We need an unmanned six-wheel cargo robot for factory yards and campuses, where people now push trolleys between buildings in all weathers. It should carry 100 kg at walking pace, 6 km/h, along mapped routes, and somebody should also be able to drive it by hand at the machine. A normal load is a 600 × 400 × 300 mm crate, dropped in from above, and the gate staff want to see what's aboard without opening anything. Expect rain and dust (IP54), -10 to 40 °C, 10 degree ramps and 20 mm dropped kerbs, all fully laden. It also has to park on those ramps. Two hours of driving per charge is enough.

The gates are 1.2 m wide and some lanes are dead ends, so it must turn round within a 2 m circle. It must also pull in against a wall where there's no room to shunt. Keep it under 1.45 m tall so people can see over it, and under 135 kg empty so two of us can push it up a van ramp. It has to stop by itself for people in its way, and anyone nearby must be able to stop it. Someone will push it by the top when it's dead, so allow 300 N there.

We'd build 30 a year, and I want each one to cost us no more than about €15,000 in parts and labour. We're a sheet-metal and machine shop with one welder. The press brake folds 1.2 m at most, and there's no money for moulds or dies.

The designer's answer:

**What the ramps and kerbs ask**

I budget 105 kg for the empty robot but size the loads for 120 kg, so laden it is 220 kg. Each wheel then carries 220 × 9.81 / 6 = 360 N. For a dropped kerb at full speed I allow three times that, 1,080 N, which a test must confirm.

On 10 degrees the weight pulls back with 220 × 9.81 × sin 10° = 375 N. Rolling drag brings it to about 400 N, or 6.0 N m at each 180 mm wheel. At 6 km/h the wheels turn at 177 rpm.

**Turning round in a dead end**

Fixed wheels that skid are the cheapest layout. At a grip of 0.8, the four end wheels resist with 4 × 0.8 × 360 N × 0.48 m = 553 N m. Six motors at their 15 N m peak give only 6 × 167 N × 0.442 m = 443 N m, so the laden robot would not turn. Steering the four corners alone would turn it on the spot, but the fixed middle wheels would stop it moving sideways to a wall.

So all six wheels steer, 100 degrees each way. The farthest point, a swept end of the bumper, lies 864 mm from the centre, which makes a circle of 1.73 m. All six legs are built alike, so one set of jigs serves them.

**Keeping six wheels on the ground**

Axles 480 mm apart on a 10 degree crest need 480 × tan 5° = 42 mm of relative movement. A rigid chassis would lift wheels there. A single 80 mm swing arm would tilt the steering axis by about 30 degrees over 42 mm. Two equal 80 mm links keep it upright, with 50 mm of travel.

Two dampers of 6 N/mm stand on each leg's lower pivot. The 100 kg load sinks the robot 981 / 6 / 12 = 14 mm and leaves 28 mm for the 20 mm kerb. A crate pushed right to the back sinks the rear wheels' springs 9 mm more and leaves about 20. Over a sharp crest the laden springs follow all 42 mm, with the middle wheels just short of their stops. At a sharp foot the middle wheels drop 8 + 14 = 22 mm and the outer ones sink less than the other 20, so the middle pair hangs a few millimetres clear.

The links are milled aluminium and turn on dry polymer bushes and hardened 10 mm stainless pins. The knuckle plates and cheeks are 4 mm S355, laser-cut, welded in pairs and reamed in line.

**Holding a heading**

If a wheel is steered with its brake shut, the tyre scrubs 32 mm off the steering axis: 0.8 × 360 × 0.032 = 9.2 N m, plus the twist of the contact patch. I rate the steering at 15 N m.

A planetary gearbox would be more efficient but needs a brake to hold its angle. A worm with a 4.8 degree lead holds by friction. A stepper running at 1.7 N m through 30:1 at 31% gives 15.8 N m. The worm wheel is bought, which saves hobbing tools.

Two 32005 taper bearings carry the shaft. The milled aluminium head holds both in one bore, and the worm's two seats are bored in one set-up. An absolute encoder sits under a sintered nylon cover; at 180 covers a year a mould is ruled out.

**A motor inside each wheel**

A geared motor beside the wheel would add a gearbox to every leg. A gearless hub motor gives 6.5 N m rated against the 6.0 needed. Six power-off brakes of 8 N m hold 6 × 8 / 0.09 = 533 N against the 375 N slope pull.

The axle is held at one end. A 1,080 N kerb load 82 mm from its shoulder, with 300 N sideways at the ground, bends it with 116 N m, or about 310 MPa. That rules out mild steel, so it is 42CrMo4. The corner at its shoulder is drawn sharp; it needs a radius, and its fatigue strength worked out.

A clamp plate in a notch stops the axle turning. Two M6 screws at 7 N m press with about 11.7 kN on a flat 9.3 mm wide, which can resist about 54 N m against the motor's 15.

The fork is milled aluminium, 56 × 12 mm. I estimate that it yields at 1,280 N sideways on the tyre, about four times the tyre's grip on level ground.

**Frame and skin for a shop without moulds**

The frame is welded S235 tube: 40 mm square chassis rails, and 30 mm upper rails on short risers. Sawn tube needs no tooling, and one welder can build the frame in a jig. Only the bumper is bent, so it must go to a tube bender who has the die, or be mitred and welded. If the whole load stands over one upper cross tube, a kerb puts about 200 MPa in it at its vent hole, against a yield of 235.

A moulded body would need tools that 30 robots a year can't repay. Folded sheet suits our machines, and the longest fold, along the tray side, is 965 mm. The two decks weigh about 4.3 kg in 3 mm aluminium and would weigh 12.5 kg in steel. Over roughly 20 kg of sheet parts, steel would add nearly 40 kg and break the mass limit. The panels are therefore 5052 aluminium, mostly 1.5 mm.

**A crate that the gate staff can see**

The deck lies at 547 mm. The top of the box leaves 730 × 534 mm open behind the folded screen, enough for the crate. The box also runs forward through the open sides of the control tower, which gains 200 mm of length.

The walls are 4 mm UV-coated polycarbonate, sawn and drilled because its edges char under a laser. Acrylic would come off a CO₂ laser clear, but it can crack under a hard blow, and the splinters can cut. Polycarbonate grows more than its aluminium angles: 30 K moves the farthest screw 475 × 47 × 10⁻⁶ × 30 = 0.7 mm, so M4 screws sit in 6 mm holes. The load is lashed to four flush rings in the deck, because the walls aren't meant to hold it.

**Stopping for people**

A laser scanner looks ahead, with a 3.4 m field at full speed. On a 10 degree descent I estimate a 2.9 m stop on the brakes alone. The bumper's rubber edge protects only up to 0.2 m/s. A person lying down is below the scan, so a second safety scanner must look lower; the speed at ramps then has to be worked out again. The back and sides have ultrasonic sensors and no edge, so reversing and sideways travel are held to 0.2 m/s. The sensors' 0.8 m field also stops it about 0.6 m short of a wall, and stops it turning in a 2 m circle, where walls come within 1,000 − 320 = 680 mm of the side sensors. Rubber edges at the back and outside the turned wheels must let that field shrink; they have to fit the gate. Stop buttons stand on both sides of the tower's roof, because from the left the right one lies behind the beacon and the roof camera. From behind, even the nearer one is 590 + 345 = 935 mm away, so a third sits on the rear cap.

**Supply and moving leads**

The 36 V, 28 Ah pack holds about 1,000 Wh. Pack and wheel drivers hang from the rails in two boxes that slide out at floor level. Most other electronics stand on one plate under the deck hatch; the brake resistor stands in the open air on the front tie tube. The motor, brake and steering leads of each leg pass a grommet between its cheeks, with loops for the full steering range.

**Building and servicing it**

Weld, ream and coat the frame. Build wheels and steering heads on the bench, then pin the legs on. Next come the tray, electronics, decks, tower and box, and last the steering is zeroed and the stops are tested. The front deck is trapped under the tower's posts, so the electronics plate lies clear of it; some sensors' nuts and the depth camera's screws are still below it, and must be reached through the bulkhead's windows.

**Check against the brief**

- Payload, 100 kg: met in the frame by calculation for a single kerb, with fatigue at its welds still to be worked out; the decks and the kerb allowance are to be tested.
- 6 km/h: met on the level; uphill it hangs on the rolling drag, as below. Missed on descents over 4 degrees, which are taken at 3 km/h because the brake resistor can shed only about 300 W. The robot also slows to 3 km/h at the foot of a steep ramp, which the scanner sees as an obstacle. A question for the buyer: will 3 km/h do on descents, and less at the foot once the low scanner is fitted? Looking out 200 mm up, to catch someone lying down, it meets a 10 degree ramp 200 / tan 10° = 1,134 mm ahead, inside the 1.4 m field for 3 km/h. Full speed downhill needs a second such resistor, for 350 N × 1.67 m/s = 585 W.
- 10 degree ramps: not yet shown on an even slope, 6.0 N m needed and 6.5 rated, because the rolling drag is a guess. It must be measured; above 58 N the motors must be stronger. At a sharp foot the middle wheels hang and the other four need up to 400 × 0.09 / 4 = 9 N m, above the rating but under the 15 N m peak; to be tested. Parking: met on an even slope, 1.4 times the pull.
- 20 mm kerbs: travel met with the load near the middle, 28 mm left. With a crate hard against the back only about 20 mm is left, so that case and the strength are to be tested.
- 1.2 m gate: met as drawn, 1,055 mm over the bumper and 1,030 mm over turned wheels. Side edges as deep as the bumper's 35 mm make that at least 1,030 + 2 × 35 = 1,100 mm, so the fit must then be checked again.
- 2 m circle: the robot itself fits, at 1.73 m, but missed between walls, as the side sensors stop the turn. Pulling in sideways: slow, and missed, as it stops short of the wall.
- Height: met, 1,281 mm to the top of the beacon.
- 135 kg: budget 105 kg, to be weighed. On a 10 degree van ramp two people share 105 × 9.81 × sin 10° = 179 N plus drag, with the brakes latched open; for a steeper one I need its angle.
- Crate and view: met.
- Mapped routes and driving by hand: sensors, joystick and screen are fitted; routes to be tested.
- Two hours: I expect about 250 W on the level, so likely; to be tested.
- IP54: missed as drawn, as IP5X must keep out a 1 mm wire and the tray floor has four open 4 mm weep holes, and the tower has open air slots 6 and 8 mm wide. The holes need filtered drain plugs, and the slots dust filters. The rest and the temperature range: to be tested.
- Stopping for people: missed for a person lying down, the rest to be tested. Stop buttons: within reach from all sides, but the one at the back is only 515 mm up, so people must stoop for it. ISO 13850 puts them at 600 mm or higher, so it must go up on a bracket.
- 300 N at the top: it won't tip on the level, 327 N m against about 420 sideways with the wheels turned; across a ramp, that must be worked out from its centre of gravity. The rear posts' four screws see about 190 N each; the thin bulkhead flange under them is to be tested.
- €15,000: not costed; parts and labour must be added up before release. Sawn tube, folded sheet, six like legs, bought worm wheels and the absence of moulds serve it.

Two more weak spots: steering has no mechanical stop, so its range depends on the encoder and controller until one is added between fork and head; and the polycarbonate box scratches sooner than acrylic would.

**Before it runs among people**

The low scanner and the rubber edges at the back and outside the turned wheels aren't in the model that follows, and they hold up its release. So do the axle's radius, the steering stops, the drain plugs, the dust filters and the higher stop button. Still to be worked out are the scanner's place, the speed at ramps, and how the edges fit the gate. The second resistor isn't in it either; it waits for the buyer.

design.py (build123d, millimetres) builds the pieces and their assembly, and ends with product, the parts list, where each made piece names the folder of its shop programs. Its other words: bodies: what moves as one, the first standing still; joins: how the copies of a body hold; joints: a tree, each at 0 in the pose drawn; stops: copies that meet at the end of a range; loops: pins that close a linkage; couples: gears, screws, belts and cables; rolls: how it runs on the floor; springs: their two ends; cables: drawn only; order: each copy with the way it comes from, and how far; show: about six seconds of the product at work; along: threaded on before the wire is fixed; carries: the load of its use; yearly: how many are made in a year; spec: the ratings, loads, sizes and flows of such a product; drives: what moves each axis; tools: tool points with their payload. Part 1 of 5:

FILE: design.py
"""Six-wheel outdoor cargo carrier. Each leg is sprung, steered and driven. The front is -x."""
from functools import cache
from math import acos, asin, atan2, cos, degrees, hypot, pi, radians, sin, tan

from build123d import *


UP, DOWN, REAR, FRONT, RIGHT, LEFT = (0, 0, 1), (0, 0, -1), (1, 0, 0), (-1, 0, 0), (0, 1, 0), (0, -1, 0)
SIDES = (-1, 1)
CUT = Mode.SUBTRACT
ON_BASE = (Align.CENTER, Align.CENTER, Align.MIN)
HANGING = (Align.CENTER, Align.CENTER, Align.MAX)

# Metric coarse threads, ISO 273 clearance holes, clinch nut holes
PITCH = {3: 0.5, 4: 0.7, 5: 0.8, 6: 1.0, 8: 1.25}
CLEAR = {3: 3.4, 4: 4.5, 5: 5.5, 6: 6.6, 8: 9}
CLINCH_HOLE = {3: 4.2, 4: 5.4, 5: 6.4}
RIVET_NUT = (7, 8, 12)  # M5 flush rivet nut: hole, head and length
PANEL_HOLE = 22.3  # IEC 60947-5-1 mounting hole
LEAD_IN, SPIGOT_PLAY = 0.5, 0.06
SHIM = 0.5  # picked from 0.1 to 1 to set the bearings of each worm and hub, and the height of each worm wheel

# Stance
WHEEL_D, AXLE_PITCH, HALF_TRACK, WHEEL_OFFSET = 180, 480, 410, 32  # the tyre runs outboard of its steering axis
AXLE_Z = WHEEL_D / 2
AXLES = (-AXLE_PITCH, 0, AXLE_PITCH)
LEGS = {  # x, side, heading
    "left front": (AXLES[0], -1, -36), "left middle": (AXLES[1], -1, 60), "left rear": (AXLES[2], -1, -48),
    "right front": (AXLES[0], 1, 36), "right middle": (AXLES[1], 1, 0), "right rear": (AXLES[2], 1, 0)}
STEER_RANGE = 100

# Welded frame
RAIL, RAIL_WALL, TUBE, TUBE_WALL, TUBE_R = 40, 1.5, 30, 1.2, 3
RAIL_Y, RAIL_Z, RAIL_X = 125, 290, (-520, 520)
CHASSIS_Y, CHASSIS_TOP, CHASSIS_FRONT = RAIL_Y + RAIL / 2, RAIL_Z + RAIL / 2, RAIL_X[0] - RAIL
UPPER_Y, UPPER_Z, UPPER_X = 290, 375, (-515, 490)
RISER_X = (-500, -300, 70, 320)
RISER_CAP_T, RISER_DRAIN = 2, 6
RISER_H = UPPER_Z - TUBE / 2 - CHASSIS_TOP - RISER_CAP_T
BELLY_Z = 170
TIE_Z = BELLY_Z + TUBE / 2
BUMPER_X, BUMPER_Z, BUMPER_STRAIGHT, BUMPER_SWEEP, BUMPER_R, BUMPER_END = -700, 286, 780, 35, 90, 70
BAY_X, BAY_L, BAY_SCREW_Z, BAY_TOP = AXLE_PITCH / 2, 380, 280, 292  # a box that is let down to the floor slides out under the leg pads
BAY_SCREW_PITCH, BAY_SLIDE = 140, 10  # it is hooked over its four outer screws; the middle two lock it
VENT_D = 4
EDGE_T, EDGE_HALF = 35, 14  # the bumper's rubber face is a hollow switching edge

# Suspension, in a leg's own frame: z on the steering axis, y toward the chassis
PLATE_T, WEB_T, FORK_GAP = 4, 2, 60
PAD_W, PAD_Z = 76, (134, CHASSIS_TOP)
PAD_Y = HALF_TRACK - CHASSIS_Y - PLATE_T
TIE_W, TIE_WALL = FORK_GAP, 1.5  # the tie's side walls stand behind the cheeks, and take their pull without bending the pad
LINK_L, LINK_R, LINK_WAIST, LINK_SLOPE = 80, 10, 7, 12  # the links lie level at half travel
LINK_RUN, LINK_RISE = LINK_L * cos(radians(LINK_SLOPE)), LINK_L * sin(radians(LINK_SLOPE))
LOWER_PIVOT, UPPER_PIVOT = (162, 130), (124, 229)
DAMPER_L, DAMPER_X, DAMPER_EYE_W, DROOP, BUMP = 170, 52, 35, 8, 42  # at full bump the motor is 5.5 below the upper rail
DAMPER_TOP = (LOWER_PIVOT[0], LOWER_PIVOT[1] + DAMPER_L)
INNER_PIVOTS = [(y + LINK_RUN, z + LINK_RISE) for y, z in (LOWER_PIVOT, UPPER_PIVOT)]
SPRING_SEATS, SPRING_D, SPRING_WIRE, SPRING_COILS = (26, 142), 28, 3.2, 12
PIN_D, BUSH_D, BUSH_L, BUSH_FLANGE_D, BUSH_FLANGE_T = 10, 12, 15, 18, 1  # ISO 3547 flanged bush, one in each end of an eye
LINK_PLAY = 0.8  # room for the welds' shrinkage and the coat
LINK_W = FORK_GAP - 2 * BUSH_FLANGE_T - LINK_PLAY
KNUCKLE_SHIM = 1  # picked from 0.5 to 1.5 to fill the gap on each side between the column and the channel as welded
PLATE_PAIR = [Pos(-FORK_GAP / 2 - PLATE_T, 0, 0), Pos(FORK_GAP / 2, 0, 0)]
KNUCKLE_W = FORK_GAP + 2 * PLATE_T
SHORT_PIN, LONG_PIN = KNUCKLE_W + 0.4, 2 * DAMPER_X + DAMPER_EYE_W + 0.4
STUD, STUDS_AT = KNUCKLE_W - 1, [(41, 217), (41, 243)]  # shorter than the knuckle is wide, so its nuts clamp
WEB_Z, WEB_PORT, BRIDGE_Y, BRIDGE_Z, LEG_PORT_HOLE = 211, (-14, 84), 200, 328, 20

# Steering head
COLUMN_Z, HEAD_Z, HEAD_TOP, COVER_H = 219, 254, 314, 35
HEAD_X, HEAD_Y, COLUMN_HALF = (-30, 61), (-40, 42), FORK_GAP / 2 - KNUCKLE_SHIM
TAIL_Y, TAIL_Z = (31, 52), 208  # the column's tail takes the studs
TAPER_BEARING, CUP_W, SPACER_L = (25, 47, 15), 11.5, 16.5  # ISO 355 32005, a pair back to back that the shaft's nut sets
CONE_FOOT = COLUMN_Z + 1
SPACER_Z = CONE_FOOT + TAPER_BEARING[2]
CONE_TOP = SPACER_Z + SPACER_L + TAPER_BEARING[2]
SHOULDER_Z, SHOULDER_D = SPACER_Z + SPACER_L + CUP_W, 44  # the 32005's housing shoulder, clear of its cage
MODULE, TEETH, WORM_D, BACKLASH, GEAR_W, FLANK = 1.5, 30, 18, 0.1, 14, 20  # DIN 3975, form ZA, one start, right hand
WORM_LEAD, GEAR_D = pi * MODULE, MODULE * TEETH
WORM_X, WORM_Z, WORM_HALF = (GEAR_D + WORM_D) / 2, 284, 12
WORM_ROOT, WORM_TIP = WORM_D / 2 - 1.25 * MODULE, WORM_D / 2 + MODULE
GROOVE_TIP = WORM_LEAD / 2 + BACKLASH - 2.5 * MODULE * tan(radians(FLANK))
GEAR_TOP, GEAR_BORE, KEY, KEY_L, KEY_Z = WORM_Z + GEAR_W / 2, 14, 5, 20, 279  # DIN 6885 key 5 x 5
GEAR_ROOM_D, GEAR_FLOOR = 52, 268
WORM_ROOM = [(17, -23, 6.5), (57, -23, 6.5), (57, 9, 6.5), (46, 9, 2), (46, 30, 6.5), (17, 30, 6.5)]
MOTOR_W, MOTOR_HOLES, MOTOR_PILOT, PILOT_H, MOTOR_L, MOTOR_FLANGE = 57, 47.14, 38.1, 1.6, 96, 5  # NEMA 23
WASHER_T = 2  # between the motor's pilot and the bearing's outer ring
WORM_END = HEAD_Y[1] - PILOT_H - WASHER_T
WORM_SEAT_D, MOTOR_SEAT, WORM_BEARING_Y, SET_SCREW_Y = 26, (30, 11), (-34, WORM_END - 7), 26  # for a 7000 and a 7903, face to face
SEAL_CAP_T, SEAL_D, WORM_CAP_T, WORM_CAP_PITCH = 7, 40, 4, 36
SEAL_CAP_GAP = 0.4  # its flange stays clear of the column, so that its screws, at 1.2 N m, clamp the cups
SHAFT_TOP, FLANGE_D, FORK_PCD, SPIGOT_D = HEAD_TOP - 3.5, 50, 36, 16
ENCODER_SIZE, ENCODER_PLUG_Y = (22, 70, 1.6), 18
GASKET_T, COVER_Z = 1, HEAD_TOP + 0.8  # squeezed 20%
COVER_WALL, COVER_LUG, COVER_BOSS_D, COVER_CABLE = 2, 4, 14, (14, HEAD_TOP + 15)
COVER_RIB = (16, 6, 3)  # width at its foot and at its top, and height
INDEX_T, INDEX_W, INDEX_Y, INDEX_DROP = 1.5, 20, -46, 18  # the tab at the column's foot, on which the steering is zeroed

# Fork and hub wheel; the wheel's sizes run along its axle, from the middle of the tyre inward
FORK_T, FORK_W, FORK_R, FORK_Y, FORK_TOP, FORK_BOTTOM = 12, 56, 18, 50, 202, 58
BLOCK_Y, BLOCK_L, BLOCK_W, BLOCK_Z = FORK_Y + FORK_T, 24, 44, (84.5, 122)
CLAMP_T, CLAMP_Y, CLAMP_PITCH = 8, (BLOCK_Y + 1, BLOCK_Y + BLOCK_L - 1), 27  # its screws take 7 N m
BLOCK_SCREW_Z, DOWEL = 112, (8, 20)
AXLE_D, AXLE_FLAT, AXLE_BORE, LEAD_HOLE_W = 16, 6.5, 8, 19
AXLE_SHOULDER, AXLE_END = WHEEL_OFFSET + FORK_Y, WHEEL_OFFSET + CLAMP_Y[1] + 5
AXLE_NOTCH = (WHEEL_OFFSET + CLAMP_Y[0] - 0.3, WHEEL_OFFSET + CLAMP_Y[1] + 0.3)  # the clamp plate lies in it, and keeps the wheel on
TYRE_W, RIM_D, LIP_D, ROTOR_D, HUB_PCD, TREAD_BLOCKS = 70, 132, 140, 116, 124, 24
HUB_BEARING_W, WELL_D, WELL_W, DISH_D, DISH_FLOOR = (-37, 26), 121, (-31, 19), (42, 111), -39.5
TYRE_STRETCH = 4  # on the knurled rim it carries 30 N m wet, and 24 with 1 mm of the stretch lost
STATOR_D, STACK, SLOTS, MAGNETS = 103, 26, 27, 30
HALL_SIZE, HALL_R, HALL_SLOTS = (1.5, 4, 3), STATOR_D / 2 - 2, (17, 20, 23)  # the sensors face the magnets, 120 electrical degrees apart
HUB_COVER_D, HUB_COVER_FACE, HUB_FLATS, HUB_FLATS_W, HUB_BOSS_TOP = 134, 39, 36, 43, 52  # the tyre is pressed over the cover on a cone, warm
HUB_BOSS_D, BRAKE_D, BRAKE_STEP, DISC_W = 40, 84, 64, (44, 50)
BRAKE_FACE, BRAKE_GAP, FELT_D, FELT_T = HUB_COVER_FACE + 1, 0.5, 48, 2.5  # a felt ring closes the gap round the cover's boss

# Bodywork: sheet, bent at a radius of one thickness
SHEET = 1.5
FOLD, EAR = 2 * SHEET, SHEET - 0.3
FLOOR_Z, FLOOR_T, FRONT_RIM_T = UPPER_Z + TUBE / 2, 1, 3
TRAY_Z, RIM_Z, TRAY_Y, RIM_W = FLOOR_Z + FLOOR_T, 570, 320, 35
TRAY_FRONT, TRAY_CHAMFER, TRAY_SEAM, CAP_X, TRAY_REAR = -525, 43, -454, 508, 590
CAP_Y = TRAY_Y + SHEET + 0.2
DECK_Z, DECK_T, DECK_SPLIT = 544, 3, -217
DECK_SEAL, DECK_GAP, SEAL_LIP = 5, 3.5, 3.5  # the foam is squeezed 30%
LIP_X, LIP_Y, LIP_Z = TRAY_SEAM + 2 * FRONT_RIM_T, TRAY_Y - RIM_W, DECK_Z - 2.5  # the rim turns down round the decks
SIDE_LEDGE, FRONT_LEDGE = 16, 20  # and in under their edges
DECK_TOP, DECK_Y = DECK_Z + DECK_T, LIP_Y - DECK_GAP
FRONT_DECK_X, HATCH_X = (LIP_X + DECK_GAP, DECK_SPLIT), (DECK_SPLIT + DECK_GAP, CAP_X - DECK_GAP)
DRAINS_AT, HOSES_AT, DRAIN_D, DRAIN_HOLE, BARB_END = [(-380, -170), (444, -170)], [(-380, -170), (444, -40)], 12, 16, 28
RINGS_AT, RING_CUP_D = [(x, s * 215) for x in (-80, 330) for s in SIDES], 40
BULKHEAD_X, BULKHEAD_WEB, BULKHEAD_SCREW_Z = (-298, -145, 227, 409), 16, (416, 525)
NOSE_X, NOSE_Y, NOSE_Z = -594, 226, (394, 424, 587.5)
CAMERA_FACE, CAMERA_Z, FINDER_Y, FINDER_Z = NOSE_X + 4, 453, 163, 528
TOWER_X, TOWER_Y, TOWER_Z, BROW_Z, ROOF_Z = -620, 252, 588, 1040, 1090
ROOF_X, CONSOLE_END, NECK_Z = (-562, -255), (-226, 995), 968
WINDOW_X, POST_X, WINDOW_TOP = -531, (-320, -276), 893
INNER_Y = TOWER_Y - SHEET
POST_DEPTH, POST_FOOT_T, POST_FOOT_W, POST_FOOT_Y = 30, 4, 54, 198
OUTLET_Z = WINDOW_TOP - 25
TAPE, TAPE_W, ROOF_LAP = 1, 19, 23
BROW_END = (ROOF_X[0] - 2, ROOF_Z - SHEET - TAPE)  # the brow goes on under the roof, on foam tape
SLIT_Z, SPEAKER_AT, SPEAKER_HOLES = 950, (-540, 944), 76
HOOD_Y, HOOD_Z, HOOD_DEPTH = 70, (565, 657), 35
BEACON_AT, CAMERA_AT, STOPS_AT = (-452, -125), (-480, 25), [(-345, -200), (-495, 190)]
ANTENNA_AT = (-335, 0)
SCANNER_X, SCANNER_Y, SCANNER_Z, SCANNER_PAN_H = -640, 56, (283, 375), 30
LIGHT_FOOT, LIGHT_SWING, LIGHT_REACH, LIGHT_Z, LIGHT_BRACKET_T = (-500, 267), 35, 80, 618, 4
HINGE_X, HINGE_Z, HINGE_T, HINGE_R, SCREEN_SWING, SCREEN_OUT = -204, 906, 3, 6, 90, 60  # the screen stays above the cargo box
SHELF_Z, SHELF_T = HINGE_Z - HINGE_R, 3
SCREEN_X, SCREEN_W, SCREEN_Z, SCREEN_DEPTH = HINGE_X + HINGE_R - HINGE_T, 270, (HINGE_Z + 8, ROOF_Z), 16  # folded up, facing the tower
BOX_X, BOX_Y, BOX_H, PANE = (-480, 584), 316, 320, 4
BOX_RIM_W = 45  # a clear flange inside the top edge
ANGLE, ANGLE_T, ANGLE_HOLE, PANE_HOLE = 20, 2, 11, 6  # tape and wide holes let polycarbonate and aluminium grow apart
BOX_MID = sum(BOX_X) / 2
SIDE_ANGLE_L, END_ANGLE_L = 1000, 560
TAB_X = -145
PORT_HOLE, PORT_TAIL, SMALL_PORT_HOLE, LEAD_PORT_HOLE, BUTTON_HOLE = 50, 10, 22, 12, 12.2  # the plugs pass before the split grommets go in
FLOOR_PORTS = [(-440, 0), (-215, 0), (270, 0)]
NOSE_PORT_Z, SCREEN_PORT = 510, (185, 935)

# Electronics: length, width, height and place of each bought unit
PLATE_X, PLATE_Y, MOUNT_H, E_PLATE_T = (-115, 195), 260, 15, 3
E_PLATE_Z = TRAY_Z + MOUNT_H
E_TOP = E_PLATE_Z + E_PLATE_T
UNITS = {
    "Computer": ((180, 130, 55), (-5, -183)), "Radio unit": ((100, 70, 28), (-50, -57)), "Sensor hub": ((110, 44, 24), (-45, 25)),
    "Converter 12 V": ((100, 74, 32), (-35, 205)), "Converter 24 V": ((100, 74, 32), (105, 205)),
    "Distribution block": ((110, 50, 36), (-45, 105)), "Contactor": ((64, 46, 62), (60, 105)), "Fuse holder": ((70, 32, 30), (150, 105)),
    "Safety relay": ((120, 40, 60), (105, 35)), "Amplifier": ((76, 40, 24), (135, -135)), "Accessory fuses": ((76, 40, 28), (135, -205))}
BOARD_SIZE, BOARD_AT, BOARD_HOLES, STANDOFF_H = (130, 90, 1.6), (100, -45), (120, 80), 12
PLUG_ROWS = [(36, 13.5, ["supply", "light left", "light right", "beacon", "bar", "run", "stopped"]), (-36, 20, ["hub", "computer", "chassis", "joystick", "lamp"])]  # y, pitch, plugs
CONTROLLER_PLUGS = {name: (pitch * (k - (len(row) - 1) / 2), y) for y, pitch, row in PLUG_ROWS for k, name in enumerate(row)}
BATTERY_SIZE, DRIVER_SIZE, DRIVER_PITCH = (300, 190, 90), (97, 150, 32), 115
CAN_HUB_SIZE, CAN_HUB_Y, JUNCTION_SIZE, JUNCTION_Z = (150, 24, 30), -118, (240, 50, 24), 211
CHOPPER_X, CHOPPER_Y, CHOPPER_H = (-36, 24), (-120, 120), 64  # from the middle of the front tie tube, on which it stands in the open air
CHOPPER_BASE, CHOPPER_FIN_H, CHOPPER_FINS, FAN_L, FAN_D = 12, 44, 15, 38, 57
BAY_FLOOR, LEDGE_W = BELLY_Z + SHEET, 12
STRAP_W, STRAP_FOOT, STRAP_PLAY = 26, 23, 0.2
STRAP_END, STRAP_Y = BATTERY_SIZE[0] / 2 + STRAP_PLAY + SHEET, BATTERY_SIZE[1] / 2 + STRAP_PLAY


# ---------------------------------------------------------------- sketches and features

def profile(points, plane=Plane.XY):
    """A face through (u, v) corners; a third number rounds that corner."""
    spots = [Vector(*p[:2]) for p in points]
    if sum(a.cross(b).Z for a, b in zip(spots, spots[1:] + spots[:1])) < 0:
        points, spots = points[::-1], spots[::-1]
    turns = []
    for k, (point, corner) in enumerate(zip(points, spots)):
        if len(point) < 3:
            turns.append([corner])
            continue
        back, on = (spots[k - 1] - corner).normalized(), (spots[(k + 1) % len(spots)] - corner).normalized()
        half, radius = acos(back.dot(on)) / 2, point[2]
        turns.append([corner + back * radius / tan(half), corner + (back + on).normalized() * (radius / sin(half) - radius), corner + on * radius / tan(half)])
    edges = []
    for turn, following in zip(turns, turns[1:] + turns[:1]):
        if len(turn) == 3:
            edges.append(Edge.make_three_point_arc(*turn))
        if (following[0] - turn[-1]).length > 1e-6:
            edges.append(Edge.make_line(turn[-1], following[0]))
    return plane * Face(Wire(edges))


def folded(points, plane, t=SHEET, r=SHEET):
    """The section of a bent sheet: one face follows the points, and the metal lies to their left."""
    spots = [Vector(*p) for p in points]
    ways = [(b - a).normalized() for a, b in zip(spots, spots[1:])]
    near, far = [], []
    for spot, before, after in zip(spots, ways[:1] + ways, ways + ways[-1:]):
        other = spot + Vector(0, 0, 1).cross(before + after) * t / (1 + before.dot(after))
        turn = before.cross(after).Z
        radii = [(), ()] if abs(turn) < 1e-9 else [(r + t,), (r,)] if turn > 0 else [(r,), (r + t,)]
        near.append((spot.X, spot.Y, *radii[0]))
        far.append((other.X, other.Y, *radii[1]))
    return profile(near + far[::-1], plane)


def flange(start, end, outside, inward, length, ear=0):
    """Folds a flange away from a sheet's outside, along the mould line start to end. Ears close a box's corners."""
    start, run = Vector(start), Vector(end) - Vector(start)
    plane = Plane(start, x_dir=inward, z_dir=Vector(outside).cross(Vector(inward)))
    extrude(folded([(0, length), (0, 0), (FOLD + 1, 0)], plane), run.length, dir=run.normalized())
    if ear:
        wall = profile(rectangle((0, SHEET), (FOLD, length)), plane.offset(-ear * plane.z_dir.dot(run.normalized())))
        extrude(wall, run.length + 2 * ear, dir=run.normalized())


def block(x, y, z, mode=Mode.ADD):
    with Locations((sum(x) / 2, sum(y) / 2, sum(z) / 2)):
        Box(abs(x[1] - x[0]), abs(y[1] - y[0]), abs(z[1] - z[0]), mode=mode)


def rectangle(u, v, r=None):
    return [(a, b, r) if r else (a, b) for a, b in ((u[0], v[0]), (u[1], v[0]), (u[1], v[1]), (u[0], v[1]))]


def across(y):
    """The x-z plane at y; it extrudes toward -y."""
    return Plane.XZ.offset(-y)


def turned(outside, inside=None):
    """Revolves (radius, z) outlines about z; both run with rising z."""
    inside = inside or [(0, outside[0][1]), (0, outside[-1][1])]
    revolve(profile(outside + inside[::-1], Plane.XZ), Axis.Z)


def ring(bore, d, z0, z1, mode=Mode.ADD):
    revolve(profile(rectangle((bore / 2, d / 2), (z0, z1)), Plane.XZ), Axis.Z, mode=mode)


def seats(way, points):
    """Where screws bear: planes whose z points out of the work, toward the head."""
    return [Plane(point, z_dir=way) for point in points]


def sunk(planes, depth):
    return [plane.offset(-depth) for plane in planes]


def behind(planes, depth):
    """The far side of the work, where a nut sits."""
    return [Plane(plane.origin, z_dir=-plane.z_dir) for plane in sunk(planes, depth)]


def circle_of(d, count, start=0):
    return [(d / 2 * cos(radians(start + 360 * k / count)), d / 2 * sin(radians(start + 360 * k / count))) for k in range(count)]


def holes(planes, d, depth=SHEET, under=0):
    with Locations(*sunk(planes, under)):
        Cylinder(d / 2, depth, align=HANGING, mode=CUT)


def drill_point(d):
    return d / 2 / tan(radians(59))


def tap_drill(d, depth):
    """Diameter and depth of the hole under a blind thread."""
    return round(d - PITCH[d], 1), depth + 2 * PITCH[d]


def tapped(planes, d, depth, under=0):
    core, deep = tap_drill(d, depth)
    section = [(0, 0), (d / 2, 0), (d / 2, -depth), (core / 2, -depth), (core / 2, -deep), (0, -deep - drill_point(core))]
    with Locations(*sunk(planes, under)):
        add(Solid.revolve(profile(section, Plane.XZ), 360, Axis.Z), mode=CUT)


def female(planes, d, depth, under=0):
    return [{"male": False, "d": d, "pitch": PITCH[d], "from": list(p.origin), "to": list(p.offset(-depth).origin)} for p in sunk(planes, under)]


def along(start, end, s, inset=0):
    """The point s along an edge in x-z, set in to its right."""
    way = (Vector(*end) - Vector(*start)).normalized()
    return start[0] + s * way.X + inset * way.Y, start[1] + s * way.Y - inset * way.X


def both_sides(y, points):
    return [plane for s in SIDES for plane in seats((0, s, 0), [(x, s * y, z) for x, z in points])]


def on_side(planes, side):
    return [plane for plane in planes if plane.origin.Y * side > 0]


# ---------------------------------------------------------------- where the screws and fittings sit

# One leg
STUD_SEATS = seats(FRONT, [(-COLUMN_HALF, y, z) for y, z in STUDS_AT])
WEB_LEADS, BRIDGE_LEADS = Plane((*WEB_PORT, WEB_Z + WEB_T), z_dir=UP), Plane((0, BRIDGE_Y + WEB_T, BRIDGE_Z), z_dir=RIGHT)
COVER_LEAD = Plane((COVER_CABLE[0], HEAD_Y[1], COVER_CABLE[1]), z_dir=RIGHT)
SEAL_CAP_SCREWS = seats(DOWN, [(x, y, COLUMN_Z - SEAL_CAP_T) for x in (-23, 23) for y in (-23, 23)])
INDEX_SCREWS = sunk(on_side(SEAL_CAP_SCREWS, -1), -INDEX_T)
WORM_CAP_SCREWS = seats(LEFT, [(WORM_X + s * WORM_CAP_PITCH / 2, HEAD_Y[0] - SHIM - WORM_CAP_T, WORM_Z) for s in SIDES])
MOTOR_SCREWS = seats(RIGHT, [(WORM_X + a * MOTOR_HOLES / 2, HEAD_Y[1] + MOTOR_FLANGE, WORM_Z + b * MOTOR_HOLES / 2) for a in SIDES for b in SIDES])
COVER_SCREWS = seats(UP, [(x, y, COVER_Z + COVER_LUG) for x, y in ((-21, -29), (-21, 33), (52, -29), (52, 16))])
ENCODER_SCREWS = seats(UP, [(0, s * 31, HEAD_TOP + ENCODER_SIZE[2]) for s in SIDES])
FORK_SCREWS = seats(DOWN, [(x, y, FORK_TOP - FORK_T) for x, y in circle_of(FORK_PCD, 4, 45)])
BLOCK_SCREWS = seats(RIGHT, [(s * CLAMP_PITCH / 2, BLOCK_Y + BLOCK_L, BLOCK_SCREW_Z) for s in SIDES])
DOWEL_SEAT = seats(RIGHT, [(0, BLOCK_Y, BLOCK_SCREW_Z)])
CLAMP_SCREWS = seats(DOWN, [(s * CLAMP_PITCH / 2, BLOCK_Y + BLOCK_L / 2, AXLE_Z - AXLE_FLAT - CLAMP_T) for s in SIDES])
BRAKE_SCREWS = seats(RIGHT, [(s * 16, BLOCK_Y, 66) for s in SIDES])
HUB_SCREWS = seats(UP, [(x, y, HUB_COVER_FACE) for x, y in circle_of(HUB_PCD, 6)])
JACKING_HOLES = seats(UP, [(x, y, HUB_COVER_FACE) for x, y in circle_of(HUB_PCD, 2, 90)])
ON_AXLE = Location((0, -WHEEL_OFFSET, AXLE_Z), (-90, 0, 0))
ON_WORM = Location((WORM_X, 0, WORM_Z), (-90, 0, 0))

# Chassis
BAY_HOOKS = {s: both_sides(CHASSIS_Y + SHEET, [(s * BAY_X + k * BAY_SCREW_PITCH, BAY_SCREW_Z) for k in SIDES]) for s in SIDES}
BAY_LOCKS = {s: both_sides(CHASSIS_Y + SHEET, [(s * BAY_X, BAY_SCREW_Z)]) for s in SIDES}
BAY_SCREWS = [screw for s in SIDES for screw in BAY_HOOKS[s] + BAY_LOCKS[s]]
STRAP_HOLES = [(STRAP_END - FOLD - STRAP_W / 2, s * (STRAP_Y + 13)) for s in SIDES]
BATTERY_SCREWS = seats(DOWN, [(BAY_X + s * x, y, BELLY_Z) for s in SIDES for x, y in STRAP_HOLES])
DRIVER_X = [-BAY_X + k * DRIVER_PITCH for k in (-1, 0, 1)]
DRIVER_SCREWS = seats(DOWN, [(x, y, BELLY_Z) for x in DRIVER_X for y in (-60, 60)])
CAN_HUB_SCREWS = seats(DOWN, [(-BAY_X + s * 65, CAN_HUB_Y, BELLY_Z) for s in SIDES])
JUNCTION_SEAT = Plane((-BAY_X, CHASSIS_Y, JUNCTION_Z), x_dir=REAR, z_dir=LEFT)
JUNCTION_HOLES = [(a * 110, b * 18) for a in SIDES for b in SIDES]
JUNCTION_SCREWS = seats(RIGHT, [(x - BAY_X, CHASSIS_Y + SHEET, JUNCTION_Z + z) for x, z in JUNCTION_HOLES])
CHOPPER_AT, CHOPPER_TAPS = Vector(AXLES[0], 0, TIE_Z + TUBE / 2), seats(DOWN, [(0, s * 70, 0) for s in SIDES])
TIE_SCREWS = seats(DOWN, [(0, p.origin.Y, TUBE / 2 - TIE_WALL) for p in CHOPPER_TAPS])
TIE_KEY_HOLES = sunk(TIE_SCREWS, TIE_WALL - TUBE)
FRONT_PLATE_SCREWS = seats(DOWN, [(CHASSIS_FRONT + RAIL / 2, s * 90, RAIL_Z - RAIL / 2 - SHEET) for s in SIDES])
SCANNER_MOUNT = seats(FRONT, [(CHASSIS_FRONT - SHEET, s * 44, RAIL_Z + 11) for s in SIDES])
PAN_SCREWS = {z: both_sides(SCANNER_Y, [(x, z) for x in (-574, -588)]) for z in (SCANNER_Z[0] + 17, SCANNER_Z[1] - 17)}
SCANNER_AXIS = SCANNER_X + 36
SCANNER_SCREWS = seats(DOWN, [(SCANNER_AXIS, s * 20, SCANNER_Z[0]) for s in SIDES])
SCANNER_LEAD = Plane((CHASSIS_FRONT, 0, 330), z_dir=REAR)
TAB_BOLT, BUTTON_SEAT = (seats(RIGHT, [(TAB_X, UPPER_Y + TUBE / 2 + SHEET, z)]) for z in (UPPER_Z, 340))

# Tray
TRAY_BOLTS = seats(DOWN, [(x, s * UPPER_Y, FLOOR_Z - TUBE_WALL) for s in SIDES for x in (-380, -100, 140, 360)])
KEY_HOLES, KEY_HOLE = sunk(TRAY_BOLTS, TUBE_WALL - TUBE), 11  # let a key through the rail's underside
BULKHEAD_SCREWS = both_sides(TRAY_Y, [(x, z) for x in BULKHEAD_X for z in BULKHEAD_SCREW_Z])
CAP_SCREWS = both_sides(CAP_Y, [(CAP_X + 13, z) for z in (428, 488)])
SIDE_BLANKS = both_sides(TRAY_Y, [(484, 412)])
NOSE_BLANKS = both_sides(NOSE_Y, [(NOSE_X + 15, z) for z in (473, 556)]) + seats(FRONT, [(NOSE_X, s * 68, 576) for s in SIDES])
CORNER_BLANKS = [Plane((TRAY_FRONT + TRAY_CHAMFER / 2, s * (TRAY_Y - TRAY_CHAMFER / 2), 550), z_dir=(-1, s, 0)) for s in SIDES]
DECK_SCREW_Y, POST_SCREW_Y = 100, (210, 236)  # the second lies inside the post's channel
POST_SCREWS = seats(UP, [(BULKHEAD_X[0], s * y, DECK_TOP + POST_FOOT_T) for s in SIDES for y in POST_SCREW_Y])
FRONT_DECK_SCREWS = seats(UP, [(BULKHEAD_X[0], s * DECK_SCREW_Y, DECK_TOP) for s in SIDES])
HATCH_SCREWS = seats(UP, [(x, s * POST_SCREW_Y[0], DECK_TOP) for x in BULKHEAD_X[1:] for s in SIDES])
TOWER_FOOT_SCREWS = seats(UP, [(-514, 110 * k, RIM_Z + SHEET) for k in range(-2, 3)])
DRAINS, RING_SEATS = (seats(UP, [(x, y, DECK_TOP) for x, y in spots]) for spots in (DRAINS_AT, RINGS_AT))
DRAIN_PORTS, WEEP_HOLES = (seats(UP, [(x, y, TRAY_Z) for x, y in spots]) for spots in (HOSES_AT, [(x, s * 200) for x in (-200, 150) for s in SIDES]))
FLOOR_PORT_SEATS, NOSE_PORT = seats(UP, [(x, y, TRAY_Z) for x, y in FLOOR_PORTS]), Plane((TRAY_FRONT + SHEET, 0, NOSE_PORT_Z), z_dir=REAR)
LIGHT_ARMS = [Location((LIGHT_FOOT[0], s * LIGHT_FOOT[1], 0), (0, 0, 90 - s * (90 - LIGHT_SWING))) for s in SIDES]
LIGHT_FOOT_HOLES = [(0, y, RIM_Z + LIGHT_BRACKET_T) for y in (0, 16)]
LIGHT_FOOT_SCREWS = seats(UP, [(arm * Pos(hole)).position for arm in LIGHT_ARMS for hole in LIGHT_FOOT_HOLES])
ANGLE_INSET = PANE + TAPE + ANGLE_HOLE
SIDE_ANGLE_SCREWS = seats(UP, [(BOX_MID + 145 * k, s * (BOX_Y - ANGLE_INSET), RIM_Z + ANGLE_T) for s in SIDES for k in range(-3, 4)])
END_ANGLE_SCREWS = {s: seats(UP, [(x - s * ANGLE_INSET, y, RIM_Z + ANGLE_T) for y in (-240, -80, 80, 240)]) for s, x in zip(SIDES, BOX_X)}
SONAR_Z = 478
SIDE_SONARS = both_sides(TRAY_Y, [(s * 345, SONAR_Z) for s in SIDES])
CORNER_SONARS = [Plane((TRAY_FRONT + TRAY_CHAMFER / 2, s * (TRAY_Y - TRAY_CHAMFER / 2), SONAR_Z), z_dir=(-1, s, 0)) for s in SIDES]
NOSE_SONARS = seats(FRONT, [(NOSE_X, s * 170, 467) for s in SIDES])
REAR_SONARS = seats(REAR, [(TRAY_REAR, s * 250, SONAR_Z) for s in SIDES])
FINDER_SCREWS = seats(FRONT, [(NOSE_X, s * (FINDER_Y + 32), FINDER_Z + dz) for s in SIDES for dz in (-17, 17)])
CAMERA_SCREWS = seats(REAR, [(TRAY_FRONT + SHEET, s * 60, CAMERA_Z) for s in SIDES])  # in line with the bulkhead's middle window
LAMP_SEAT, RESET_SEAT, SOCKET_SEAT = seats(RIGHT, [(556, CAP_Y, z) for z in (525, 485, 442)])
ISOLATOR_SEAT, REAR_STOP = seats(REAR, [(TRAY_REAR, 170, 480), (TRAY_REAR, 0, 515)])  # the stop button's nut goes in under the cap's lip
MOUNT_SEATS = seats(UP, [(x, s * (PLATE_Y - 12), TRAY_Z) for x in (PLATE_X[0] + 12, PLATE_X[1] - 12) for s in SIDES])
UNIT_SCREWS = {name: seats(DOWN, [(x + s * (size[0] / 2 - 10), y, E_PLATE_Z) for s in SIDES]) for name, (size, (x, y)) in UNITS.items()}
STANDOFF_SEATS = seats(UP, [(BOARD_AT[0] + a * BOARD_HOLES[0] / 2, BOARD_AT[1] + b * BOARD_HOLES[1] / 2, E_PLATE_Z) for a in SIDES for b in SIDES])

# Tower
BROW, CONSOLE = ((TOWER_X, BROW_Z), BROW_END), ((ROOF_X[1], ROOF_Z), CONSOLE_END)
FRONT_SCREWS = both_sides(TOWER_Y, [(TOWER_X + 15, z) for z in (606, 722, 838, 954)] + [along(*BROW, 48, 14)])
ROOF_SCREWS = both_sides(TOWER_Y + SHEET, [(-475, ROOF_Z - 13), (-344, ROOF_Z - 13), along(*CONSOLE, 58, 13)])
SPEAKER_SCREWS = both_sides(TOWER_Y, [(SPEAKER_AT[0] + a * SPEAKER_HOLES / 2, SPEAKER_AT[1] + b * SPEAKER_HOLES / 2) for a in SIDES for b in SIDES])
BEACON_SCREWS = seats(DOWN, [(BEACON_AT[0] + x, BEACON_AT[1] + y, ROOF_Z - SHEET) for x, y in circle_of(76, 3)])
DOME_SCREWS = seats(DOWN, [(CAMERA_AT[0] + x, CAMERA_AT[1] + y, ROOF_Z - SHEET) for x, y in circle_of(64, 3)])
LEFT_STOP, RIGHT_STOP, ANTENNA_SEAT = seats(UP, [(*spot, ROOF_Z) for spot in (*STOPS_AT, ANTENNA_AT)])
POST_BLANKS = both_sides(TOWER_Y, [(BULKHEAD_X[0] + s * 9, 775) for s in SIDES])
CONSOLE_DOWN = (Vector(CONSOLE_END[0], 0, CONSOLE_END[1]) - Vector(ROOF_X[1], 0, ROOF_Z)).normalized()
CONSOLE_OUT = Vector(-CONSOLE_DOWN.Z, 0, CONSOLE_DOWN.X)
JOYSTICK_SEAT = Plane(Vector(ROOF_X[1], 190, ROOF_Z) + CONSOLE_DOWN * 62, z_dir=CONSOLE_OUT)
SHELF_SCREWS = seats(REAR, [(POST_X[1] + SHELF_T, s * 35, SHELF_Z + 32) for s in SIDES])
HINGE_SCREWS = seats(UP, [(HINGE_X - 24, s * 35, SHELF_Z + HINGE_T) for s in SIDES])
FLAP_SCREWS = seats(REAR, [(SCREEN_X + HINGE_T, s * 35, SCREEN_Z[0] + 20) for s in SIDES])
SCREEN_SCREWS = seats(REAR, [(SCREEN_X, s * 35, SCREEN_Z[1] - 30) for s in SIDES])
SCREEN_LEAD = Plane((SCREEN_X - 11, SCREEN_W / 2, SCREEN_PORT[1]), z_dir=RIGHT)
LINER_LEAD = Plane((POST_X[1], *SCREEN_PORT), z_dir=REAR)
LIGHT_AT = [(arm * Pos(0, LIGHT_REACH, LIGHT_Z)).position for arm in LIGHT_ARMS]
LIGHT_SCREWS = sunk(seats(DOWN, LIGHT_AT), -LIGHT_BRACKET_T)


# ---------------------------------------------------------------- frame

def tube(size, wall, start, end, plane, width=None):
    width = width or size
    with BuildSketch(plane.offset(start)) as section:
        RectangleRounded(width, size, TUBE_R)
        RectangleRounded(width - 2 * wall, size - 2 * wall, TUBE_R - wall, mode=CUT)
    extrude(section.sketch, end - start)


def vent(size):
    """A hole in the underside of a tube that is welded shut at both ends."""
    return seats(DOWN, [(0, 0, -size / 2)])


def cross_tube(size, wall, half):
    with BuildPart() as part:
        tube(size, wall, -half, half, Plane.XZ)
        holes(vent(size), VENT_D, wall)
    return part.part


RAIL_NUTS = sunk(BAY_SCREWS, SHEET)
FRONT_TUBE_NUTS = sunk(FRONT_PLATE_SCREWS + SCANNER_MOUNT, SHEET)


def rivet_holes(planes, wall):
    with Locations(*planes):
        CounterSinkHole(RIVET_NUT[0] / 2, RIVET_NUT[1] / 2, wall, 90)


@cache
def make_chassis_rail():
    with BuildPart() as part:
        tube(RAIL, RAIL_WALL, *RAIL_X, Plane.YZ.shift_origin((0, -RAIL_Y, RAIL_Z)))
        rivet_holes(on_side(RAIL_NUTS, -1), RAIL_WALL)
    return part.part


@cache
def make_chassis_cross_tube():
    return cross_tube(RAIL, RAIL_WALL, RAIL_Y - RAIL / 2)


@cache
def make_front_tube():
    with BuildPart() as part:
        tube(RAIL, RAIL_WALL, -CHASSIS_Y, CHASSIS_Y, Plane.XZ.shift_origin((CHASSIS_FRONT + RAIL / 2, 0, RAIL_Z)))
        rivet_holes(FRONT_TUBE_NUTS, RAIL_WALL)
    return part.part


@cache
def make_tie_tube():
    """The front one carries the brake chopper; the key holes vent and drain all three."""
    with BuildPart() as part:
        tube(TUBE, TIE_WALL, -CHASSIS_Y, CHASSIS_Y, Plane.XZ, TIE_W)
        holes(TIE_SCREWS, CLEAR[5], TIE_WALL)
        holes(TIE_KEY_HOLES, KEY_HOLE, TIE_WALL)
    return part.part


RISER_OUTLET = seats(REAR, [(RAIL / 2, 0, RISER_DRAIN)])


@cache
def make_riser():
    with BuildPart() as part:
        tube(RAIL, RAIL_WALL, 0, RISER_H, Plane.XY)
        holes(RISER_OUTLET, RISER_DRAIN, RAIL_WALL)
    return part.part


@cache
def make_riser_cap():
    with BuildPart() as part:
        with BuildSketch():
            RectangleRounded(RAIL, RAIL, TUBE_R)
        extrude(amount=RISER_CAP_T)
    return part.part


def upper_rail(side):
    with BuildPart() as part:
        tube(TUBE, TUBE_WALL, *UPPER_X, Plane.YZ.shift_origin((0, side * UPPER_Y, UPPER_Z)))
        holes(on_side(TRAY_BOLTS, side), CLEAR[5], TUBE_WALL)
        holes(on_side(KEY_HOLES, side), KEY_HOLE, TUBE_WALL)
        if side > 0:
            rivet_holes(sunk(TAB_BOLT, SHEET), TUBE_WALL)
    return part.part


@cache
def make_upper_rail_left():
    return upper_rail(-1)


@cache
def make_upper_rail_right():
    return upper_rail(1)


@cache
def make_upper_cross_tube():
    return cross_tube(TUBE, TUBE_WALL, UPPER_Y - TUBE / 2)


BUMPER_ARM_HALF = (CHASSIS_FRONT - BUMPER_X - TUBE / 2) / 2


@cache
def make_bumper_arm():
    with BuildPart() as part:
        tube(TUBE, TUBE_WALL, -BUMPER_ARM_HALF, BUMPER_ARM_HALF, Plane.YZ)
        holes(vent(TUBE), VENT_D, TUBE_WALL)
    return part.part


BUMPER_HEADING = Vector(-sin(radians(BUMPER_SWEEP)), cos(radians(BUMPER_SWEEP)), 0)
BUMPER_START = Vector(BUMPER_R * (1 - BUMPER_HEADING.Y), -BUMPER_STRAIGHT / 2 + BUMPER_R * BUMPER_HEADING.X, 0) - BUMPER_HEADING * BUMPER_END


BUMPER_SECTION = Plane(BUMPER_START, x_dir=UP, z_dir=BUMPER_HEADING)


def bumper_path():
    with BuildLine() as path:
        end = Line(BUMPER_START, BUMPER_START + BUMPER_HEADING * BUMPER_END)
        bend = JernArc(end @ 1, end % 1, BUMPER_R, -BUMPER_SWEEP)
        middle = Line(bend @ 1, bend @ 1 + Vector(0, BUMPER_STRAIGHT))
        bend = JernArc(middle @ 1, middle % 1, BUMPER_R, -BUMPER_SWEEP)
        Line(bend @ 1, bend @ 1 + (bend % 1) * BUMPER_END)
    return path.wire()


@cache
def make_bumper():  # its ends stay open, and are deburred
    with BuildPart() as part:
        with BuildSketch(BUMPER_SECTION):
            RectangleRounded(TUBE, TUBE, TUBE_R)
            RectangleRounded(TUBE - 2 * TUBE_WALL, TUBE - 2 * TUBE_WALL, TUBE_R - TUBE_WALL, mode=CUT)
        sweep(path=bumper_path())
    return part.part


@cache
def make_leg_pad():
    with BuildPart() as part:
        extrude(profile(rectangle((-PAD_W / 2, PAD_W / 2), PAD_Z, 4), across(PAD_Y + PLATE_T)), PLATE_T)
        for window in ((142, 163), (207, 263)):
            extrude(profile(rectangle((-23, 23), window, 8), across(PAD_Y + PLATE_T)), PLATE_T, mode=CUT)
    return part.part


def pivots(points):
    return seats(REAR, [(PLATE_T, y, z) for y, z in points])


CHEEK_PIVOTS = pivots(INNER_PIVOTS + [DAMPER_TOP])
KNUCKLE_HOLES = pivots([LOWER_PIVOT, UPPER_PIVOT] + STUDS_AT)


@cache
def make_cheek():
    with BuildPart() as part:
        extrude(profile([(PAD_Y, 138), (231, 133, 12), (188, 243, 30), (140, 314, 13), (PAD_Y, 308)], Plane.YZ), PLATE_T)
        extrude(profile([(249, 160, 4), (249, 296, 6), (177, 299, 5), (216, 251, 20)], Plane.YZ), PLATE_T, mode=CUT)
        holes(CHEEK_PIVOTS, PIN_D, PLATE_T)
    return part.part


@cache
def make_cable_bridge():
    half, top = FORK_GAP / 2, BRIDGE_Z + 17
    with BuildPart() as part:
        extrude(profile([(-half, 297), (half, 297), (half, 312), (14, top, 8), (-14, top, 8), (-half, 312)], across(BRIDGE_Y + WEB_T)), WEB_T)
        holes([BRIDGE_LEADS], LEG_PORT_HOLE, WEB_T)
    return part.part


def bay(side, screws, d):
    """An open box that hangs from the rails between two axles."""
    x0, x1, y, r = side * BAY_X - BAY_L / 2, side * BAY_X + BAY_L / 2, CHASSIS_Y + SHEET, CLEAR[5] / 2
    with BuildPart() as part:
        block((x0 + FOLD, x1 - FOLD), (FOLD - y, y - FOLD), (BELLY_Z, BAY_FLOOR))
        for s, x in zip(SIDES, (x0, x1)):
            flange((x0 + FOLD, s * y, BELLY_Z), (x1 - FOLD, s * y, BELLY_Z), DOWN, (0, -s, 0), BAY_TOP - BELLY_Z, ear=EAR)
            flange((x, FOLD - y, BELLY_Z), (x, y - FOLD, BELLY_Z), DOWN, (-s, 0, 0), RAIL_Z - RAIL / 2 - 2 - BELLY_Z, ear=EAR)
        for screw in on_side(BAY_HOOKS[side], 1):
            x, z = screw.origin.X, BAY_SCREW_Z
            mouth = x + BAY_SLIDE
            slot = [(x - r, z - r, 2.5), (mouth + r, z - r, 2.5), (mouth + r + 2, BAY_TOP), (mouth - r, BAY_TOP), (mouth - r, z + r, 1), (x - r, z + r, 2.5)]
            extrude(profile(slot, Plane.XZ), y, both=True, mode=CUT)
        extrude(profile(rectangle((-45, 45), (218, 248), 14), Plane.YZ.offset(x0)), BAY_L, mode=CUT)
        holes(BAY_LOCKS[side], CLEAR[5])
        holes(screws, CLEAR[d])
    return part.part


@cache
def make_battery_box():
    return bay(1, BATTERY_SCREWS, 5)


@cache
def make_driver_box():
    return bay(-1, DRIVER_SCREWS + CAN_HUB_SCREWS + JUNCTION_SCREWS, 4)


@cache
def make_battery_strap():
    y, foot, top = STRAP_Y, STRAP_Y + STRAP_FOOT, BATTERY_SIZE[2]
    with BuildPart() as part:
        extrude(folded([(-foot, 0), (-y, 0), (-y, top), (y, top), (y, 0), (foot, 0)], Plane.YZ.offset(STRAP_END - FOLD - STRAP_W)), STRAP_W)
        flange((STRAP_END, -30, top + SHEET), (STRAP_END, 30, top + SHEET), UP, FRONT, 22)
        holes(seats(DOWN, [(*hole, 0) for hole in STRAP_HOLES]), CLINCH_HOLE[5])
    return part.part


@cache
def make_front_plate():
    x, top, half = RAIL_X[0], RAIL_Z - RAIL / 2, 155
    with BuildPart() as part:
        extrude(folded([(x, BELLY_Z), (x, top), (x - 34, top)], across(half)), 2 * half)
        holes(FRONT_PLATE_SCREWS, CLEAR[5])
        holes(seats(REAR, [(x, y, z) for y, z in ((-115, 185), (115, 185), (-115, 228), (115, 228), (0, 228), (0, 185))]), CLEAR[5])
    return part.part


@cache
def make_switch_tab():
    y = TAB_BOLT[0].origin.Y
    with BuildPart() as part:
        extrude(profile(rectangle((TAB_X - 31, TAB_X + 31), (325, FLOOR_Z - 2), 4), across(y)), SHEET)
        holes(TAB_BOLT, CLEAR[5])
        holes(BUTTON_SEAT, BUTTON_HOLE)
    return part.part


# ---------------------------------------------------------------- suspension

@cache
def make_link():
    with BuildPart() as part:
        with BuildSketch() as section:
            with Locations((0, 0), (LINK_L, 0)):
                Circle(LINK_R)
            with Locations((LINK_L / 2, 0)):
                Rectangle(LINK_L, LINK_WAIST)
            fillet([v for v in section.vertices() if abs(abs(v.Y) - LINK_WAIST / 2) < 0.01], 10)
        extrude(amount=LINK_W / 2, both=True)
        holes(seats(UP, [(x, 0, LINK_W / 2) for x in (0, LINK_L)]), BUSH_D, LINK_W)
        chamfer([e for e in part.edges().filter_by(GeomType.CIRCLE) if abs(e.radius - BUSH_D / 2) < 0.01], LEAD_IN)
    return part.part


def shaft_step(d, z0, z1):
    """A round with a lead-in at each end."""
    return [(d / 2 - LEAD_IN, z0), (d / 2, z0 + LEAD_IN), (d / 2, z1 - LEAD_IN), (d / 2 - LEAD_IN, z1)]


BUSH_SEATS = [Plane((x, 0, s * LINK_W / 2), z_dir=(0, 0, s)) for s in SIDES for x in (0, LINK_L)]


@cache
def make_link_bush():
    """It runs dry, pressed in 0.05 tight; its flange takes the thrust and keeps the spray out of the eye."""
    r, bore, end = (BUSH_D + 0.05) / 2, (PIN_D + 0.02) / 2, BUSH_FLANGE_T - BUSH_L
    with BuildPart() as part:
        turned([(r - 0.3, end), (r, end + LEAD_IN), (r, 0), (BUSH_FLANGE_D / 2, 0), (BUSH_FLANGE_D / 2, BUSH_FLANGE_T)], [(bore, end), (bore, BUSH_FLANGE_T)])
    return part.part


PIN_GROUND, PIN_THREAD = PIN_D - 0.04, 12
PIN_TIGHT, PIN_SEAT = PIN_D + 0.04, (FORK_GAP / 2, KNUCKLE_W / 2 - 0.5)  # pressed into the last plate, so that only the bush turns
PIN_RELIEF, RELIEF_D, RELIEF_R = 2, 6.2, 0.75  # a rounded thread undercut


def pin_end(grip):
    """From the shoulder to the thread's tip."""
    r, half = PIN_GROUND / 2, grip / 2
    undercut = [(RELIEF_D / 2, z, RELIEF_R) for z in (half, half + PIN_RELIEF)]
    return [(r, half - 0.3), (r - 0.3, half), *undercut, (4, half + PIN_RELIEF), (4, half + PIN_THREAD - 1), (3, half + PIN_THREAD)]


PIN_COLLAR = [(PIN_GROUND / 2, PIN_SEAT[0]), (PIN_TIGHT / 2, PIN_SEAT[0] + 0.3), (PIN_TIGHT / 2, PIN_SEAT[1]), (PIN_GROUND / 2, PIN_SEAT[1])]


def pin(grip, collar=()):
    with BuildPart() as part:
        turned([*((r, -z, *rounding) for r, z, *rounding in pin_end(grip)[::-1]), *collar, *pin_end(grip)])
    return part.part


@cache
def make_short_pin():
    return pin(SHORT_PIN, PIN_COLLAR)


@cache
def make_long_pin():
    return pin(LONG_PIN, PIN_COLLAR)


@cache
def make_knuckle_stud():
    return pin(STUD)

@cache
def make_knuckle_plate():
    low, top = WEB_Z - 5, HEAD_Z - 1
    with BuildPart() as part:
        extrude(profile([(30, low, 8), (114, low, 12), (153, 118, 11), (179, 118, 11), (136, 241, 12), (62, top, 10), (30, top, 8)], Plane.YZ), PLATE_T)
        extrude(profile([(58, 219, 6), (108, 219, 5), (108, 234, 5), (58, 242, 6)], Plane.YZ), PLATE_T, mode=CUT)
        holes(KNUCKLE_HOLES, PIN_D, PLATE_T)
    return part.part


@cache
def make_knuckle_web():  # joins the two plates into a channel against driving and kerb forces
    with BuildPart() as part:
        extrude(folded([(56, WEB_Z), (117, WEB_Z), (142, 154)], Plane.YZ.offset(-FORK_GAP / 2), WEB_T, WEB_T), FORK_GAP)
        holes([WEB_LEADS], LEG_PORT_HOLE, WEB_T)
    return part.part


@cache
def make_knuckle_shim():
    with BuildPart() as part:
        extrude(profile(rectangle((TAIL_Y[0], TAIL_Y[1] - 2), (TAIL_Z - 2, HEAD_Z - 2), 2), Plane.YZ), KNUCKLE_SHIM)
        holes(seats(FRONT, [(0, y, z) for y, z in STUDS_AT]), PIN_D + 0.5, KNUCKLE_SHIM)
    return part.part


def damper_eye(z):
    with Locations((0, 0, z)):
        Cylinder(9, DAMPER_EYE_W, rotation=(0, 90, 0))
        Cylinder(PIN_D / 2, DAMPER_EYE_W, rotation=(0, 90, 0), mode=CUT)


PISTON_Z = (88, 94)


@cache
def make_damper_body():
    low, high, seat = PISTON_Z[0] - DROOP, PISTON_Z[1] + BUMP, SPRING_SEATS[1]
    with BuildPart() as part:
        turned([(9, 70), (9, seat), (16, seat), (16, seat + 4), (7, seat + 8), (7, DAMPER_L - 4)], [(4.05, 70), (4.05, low), (7, low), (7, high), (0, high), (0, DAMPER_L - 4)])
        damper_eye(DAMPER_L)
    return part.part


@cache
def make_damper_rod():
    seat = SPRING_SEATS[0]
    with BuildPart() as part:
        turned([(7, 4), (7, seat - 8), (16, seat - 4), (16, seat), (4, seat), (4, PISTON_Z[0]), (6.95, PISTON_Z[0]), (6.95, PISTON_Z[1])])
        damper_eye(0)
    return part.part


@cache
def make_damper_spring():
    low, high = SPRING_SEATS
    with BuildPart() as part:
        with BuildLine():
            coil = Helix((high - low) / SPRING_COILS, high - low, (SPRING_D - SPRING_WIRE) / 2, center=(0, 0, low))
        with BuildSketch(Plane(coil @ 0, z_dir=coil % 0)):
            Circle(SPRING_WIRE / 2)
        sweep(is_frenet=True)
        block((-20, 20), (-20, 20), (low - 5, low), CUT)
        block((-20, 20), (-20, 20), (high, high + 5), CUT)
    return part.part


# ---------------------------------------------------------------- steering

def chamfered(x, y, outer, inner):
    """A plan with its two outboard and its two inboard corners cut off."""
    return [(x[0] + outer, y[0]), (x[1] - outer, y[0]), (x[1], y[0] + outer), (x[1], y[1] - inner), (x[1] - inner, y[1]), (x[0] + inner, y[1]), (x[0], y[1] - inner), (x[0], y[0] + outer)]


HEAD_PLAN = chamfered(HEAD_X, HEAD_Y, 7, 2)
COLUMN_PLAN = chamfered((-COLUMN_HALF, COLUMN_HALF), (-COLUMN_HALF, TAIL_Y[1]), 4, 2)
SEAL_CAP_PLAN = chamfered((-COLUMN_HALF, COLUMN_HALF), (-COLUMN_HALF, COLUMN_HALF), 4, 4)
HEAD_TAPS = [(SEAL_CAP_SCREWS, SEAL_CAP_T, 4, 11), (WORM_CAP_SCREWS, WORM_CAP_T + SHIM, 4, 10), (MOTOR_SCREWS, MOTOR_FLANGE, 5, 10.5), (COVER_SCREWS, COVER_Z + COVER_LUG - HEAD_TOP, 4, 10), (ENCODER_SCREWS, ENCODER_SIZE[2], 3, 8)]
PILOT_SEAT = (MOTOR_PILOT + 0.1, 2)
HEAD_POCKET, HEAD_POCKET_TOP = rectangle((34.5, 58), (-33, 25), 11), GEAR_FLOOR - 3


@cache
def make_leg_head():
    seat_r, worm_r = TAPER_BEARING[1] / 2, WORM_SEAT_D / 2
    with BuildPart() as part:
        extrude(profile(COLUMN_PLAN, Plane.XY.offset(TAIL_Z)), HEAD_Z - TAIL_Z)
        block((-COLUMN_HALF, COLUMN_HALF), (-COLUMN_HALF, TAIL_Y[0]), (TAIL_Z, COLUMN_Z), CUT)
        extrude(profile(HEAD_PLAN, Plane.XY.offset(HEAD_Z)), HEAD_TOP - HEAD_Z)
        extrude(profile(HEAD_POCKET, Plane.XY.offset(HEAD_Z)), HEAD_POCKET_TOP - HEAD_Z, mode=CUT)
        with BuildSketch(Plane.XY.offset(GEAR_FLOOR)):
            Circle(GEAR_ROOM_D / 2)
            add(profile(WORM_ROOM))
        extrude(amount=HEAD_TOP - GEAR_FLOOR, mode=CUT)
        bore = [(0, COLUMN_Z), (seat_r + LEAD_IN, COLUMN_Z), (seat_r, COLUMN_Z + LEAD_IN), (seat_r, SHOULDER_Z), (SHOULDER_D / 2, SHOULDER_Z), (SHOULDER_D / 2, GEAR_FLOOR), (0, GEAR_FLOOR)]
        revolve(profile(bore, Plane.XZ), Axis.Z, mode=CUT)
        bore = [(0, HEAD_Y[0]), (worm_r + LEAD_IN, HEAD_Y[0]), (worm_r, HEAD_Y[0] + LEAD_IN), (worm_r, HEAD_Y[1]), (0, HEAD_Y[1])]
        revolve(profile(bore, Plane((WORM_X, 0, WORM_Z))), Axis((WORM_X, 0, WORM_Z), RIGHT), mode=CUT)
        for step in (MOTOR_SEAT, PILOT_SEAT):
            holes(seats(RIGHT, [(WORM_X, HEAD_Y[1], WORM_Z)]), *step)
        holes(STUD_SEATS, PIN_D, 2 * COLUMN_HALF)
        for screws, under, d, depth in HEAD_TAPS:
            tapped(screws, d, depth, under)
    return part.part


SEAL_CAP_TOP = SPACER_Z - CUP_W  # its spigot holds both cups and their spacer against the shoulder


@cache
def make_seal_cap():
    with BuildPart() as part:
        extrude(profile(SEAL_CAP_PLAN, Plane.XY.offset(COLUMN_Z - SEAL_CAP_T)), SEAL_CAP_T - SEAL_CAP_GAP)
        ring(0, TAPER_BEARING[1] - SPIGOT_PLAY, COLUMN_Z - SEAL_CAP_GAP, SEAL_CAP_TOP)
        holes(seats(UP, [(0, 0, SEAL_CAP_TOP)]), SHOULDER_D, SEAL_CAP_TOP - COLUMN_Z)
        holes(seats(UP, [(0, 0, COLUMN_Z)]), SEAL_D, SEAL_CAP_T)
        chamfer(part.faces().sort_by(Axis.Z)[-1].edges(), 0.3)
        holes(SEAL_CAP_SCREWS, CLEAR[4], SEAL_CAP_T)
    return part.part


INDEX_Z = COLUMN_Z - SEAL_CAP_T - INDEX_T


@cache
def make_index_tab():
    root = INDEX_Y + 10
    with BuildPart() as part:
        extrude(profile(rectangle((-COLUMN_HALF, COLUMN_HALF), (root, -17), 2), Plane.XY.offset(INDEX_Z)), INDEX_T)
        extrude(folded([(root, INDEX_Z + INDEX_T), (INDEX_Y, INDEX_Z + INDEX_T), (INDEX_Y, INDEX_Z - INDEX_DROP)], Plane.YZ.offset(-INDEX_W / 2), INDEX_T, INDEX_T), INDEX_W)
        holes(seats(DOWN, [(0, 0, INDEX_Z)]), FLANGE_D + 3, INDEX_T)
        holes(INDEX_SCREWS, CLEAR[4], INDEX_T)
    return part.part


WORM_CAP_PLAN, WORM_CAP_RECESS = [(-22.5, -6, 3), (-8, -16, 6), (8, -16, 6), (22.5, -6, 3), (22.5, 6, 3), (8, 16, 6), (-8, 16, 6), (-22.5, 6, 3)], (20, 1.5)
WORM_CAP_SPIGOT = WORM_BEARING_Y[0] - HEAD_Y[0] + SHIM
WORM_CAP_HOLES = seats(UP, [(s * WORM_CAP_PITCH / 2, 0, 0) for s in SIDES])
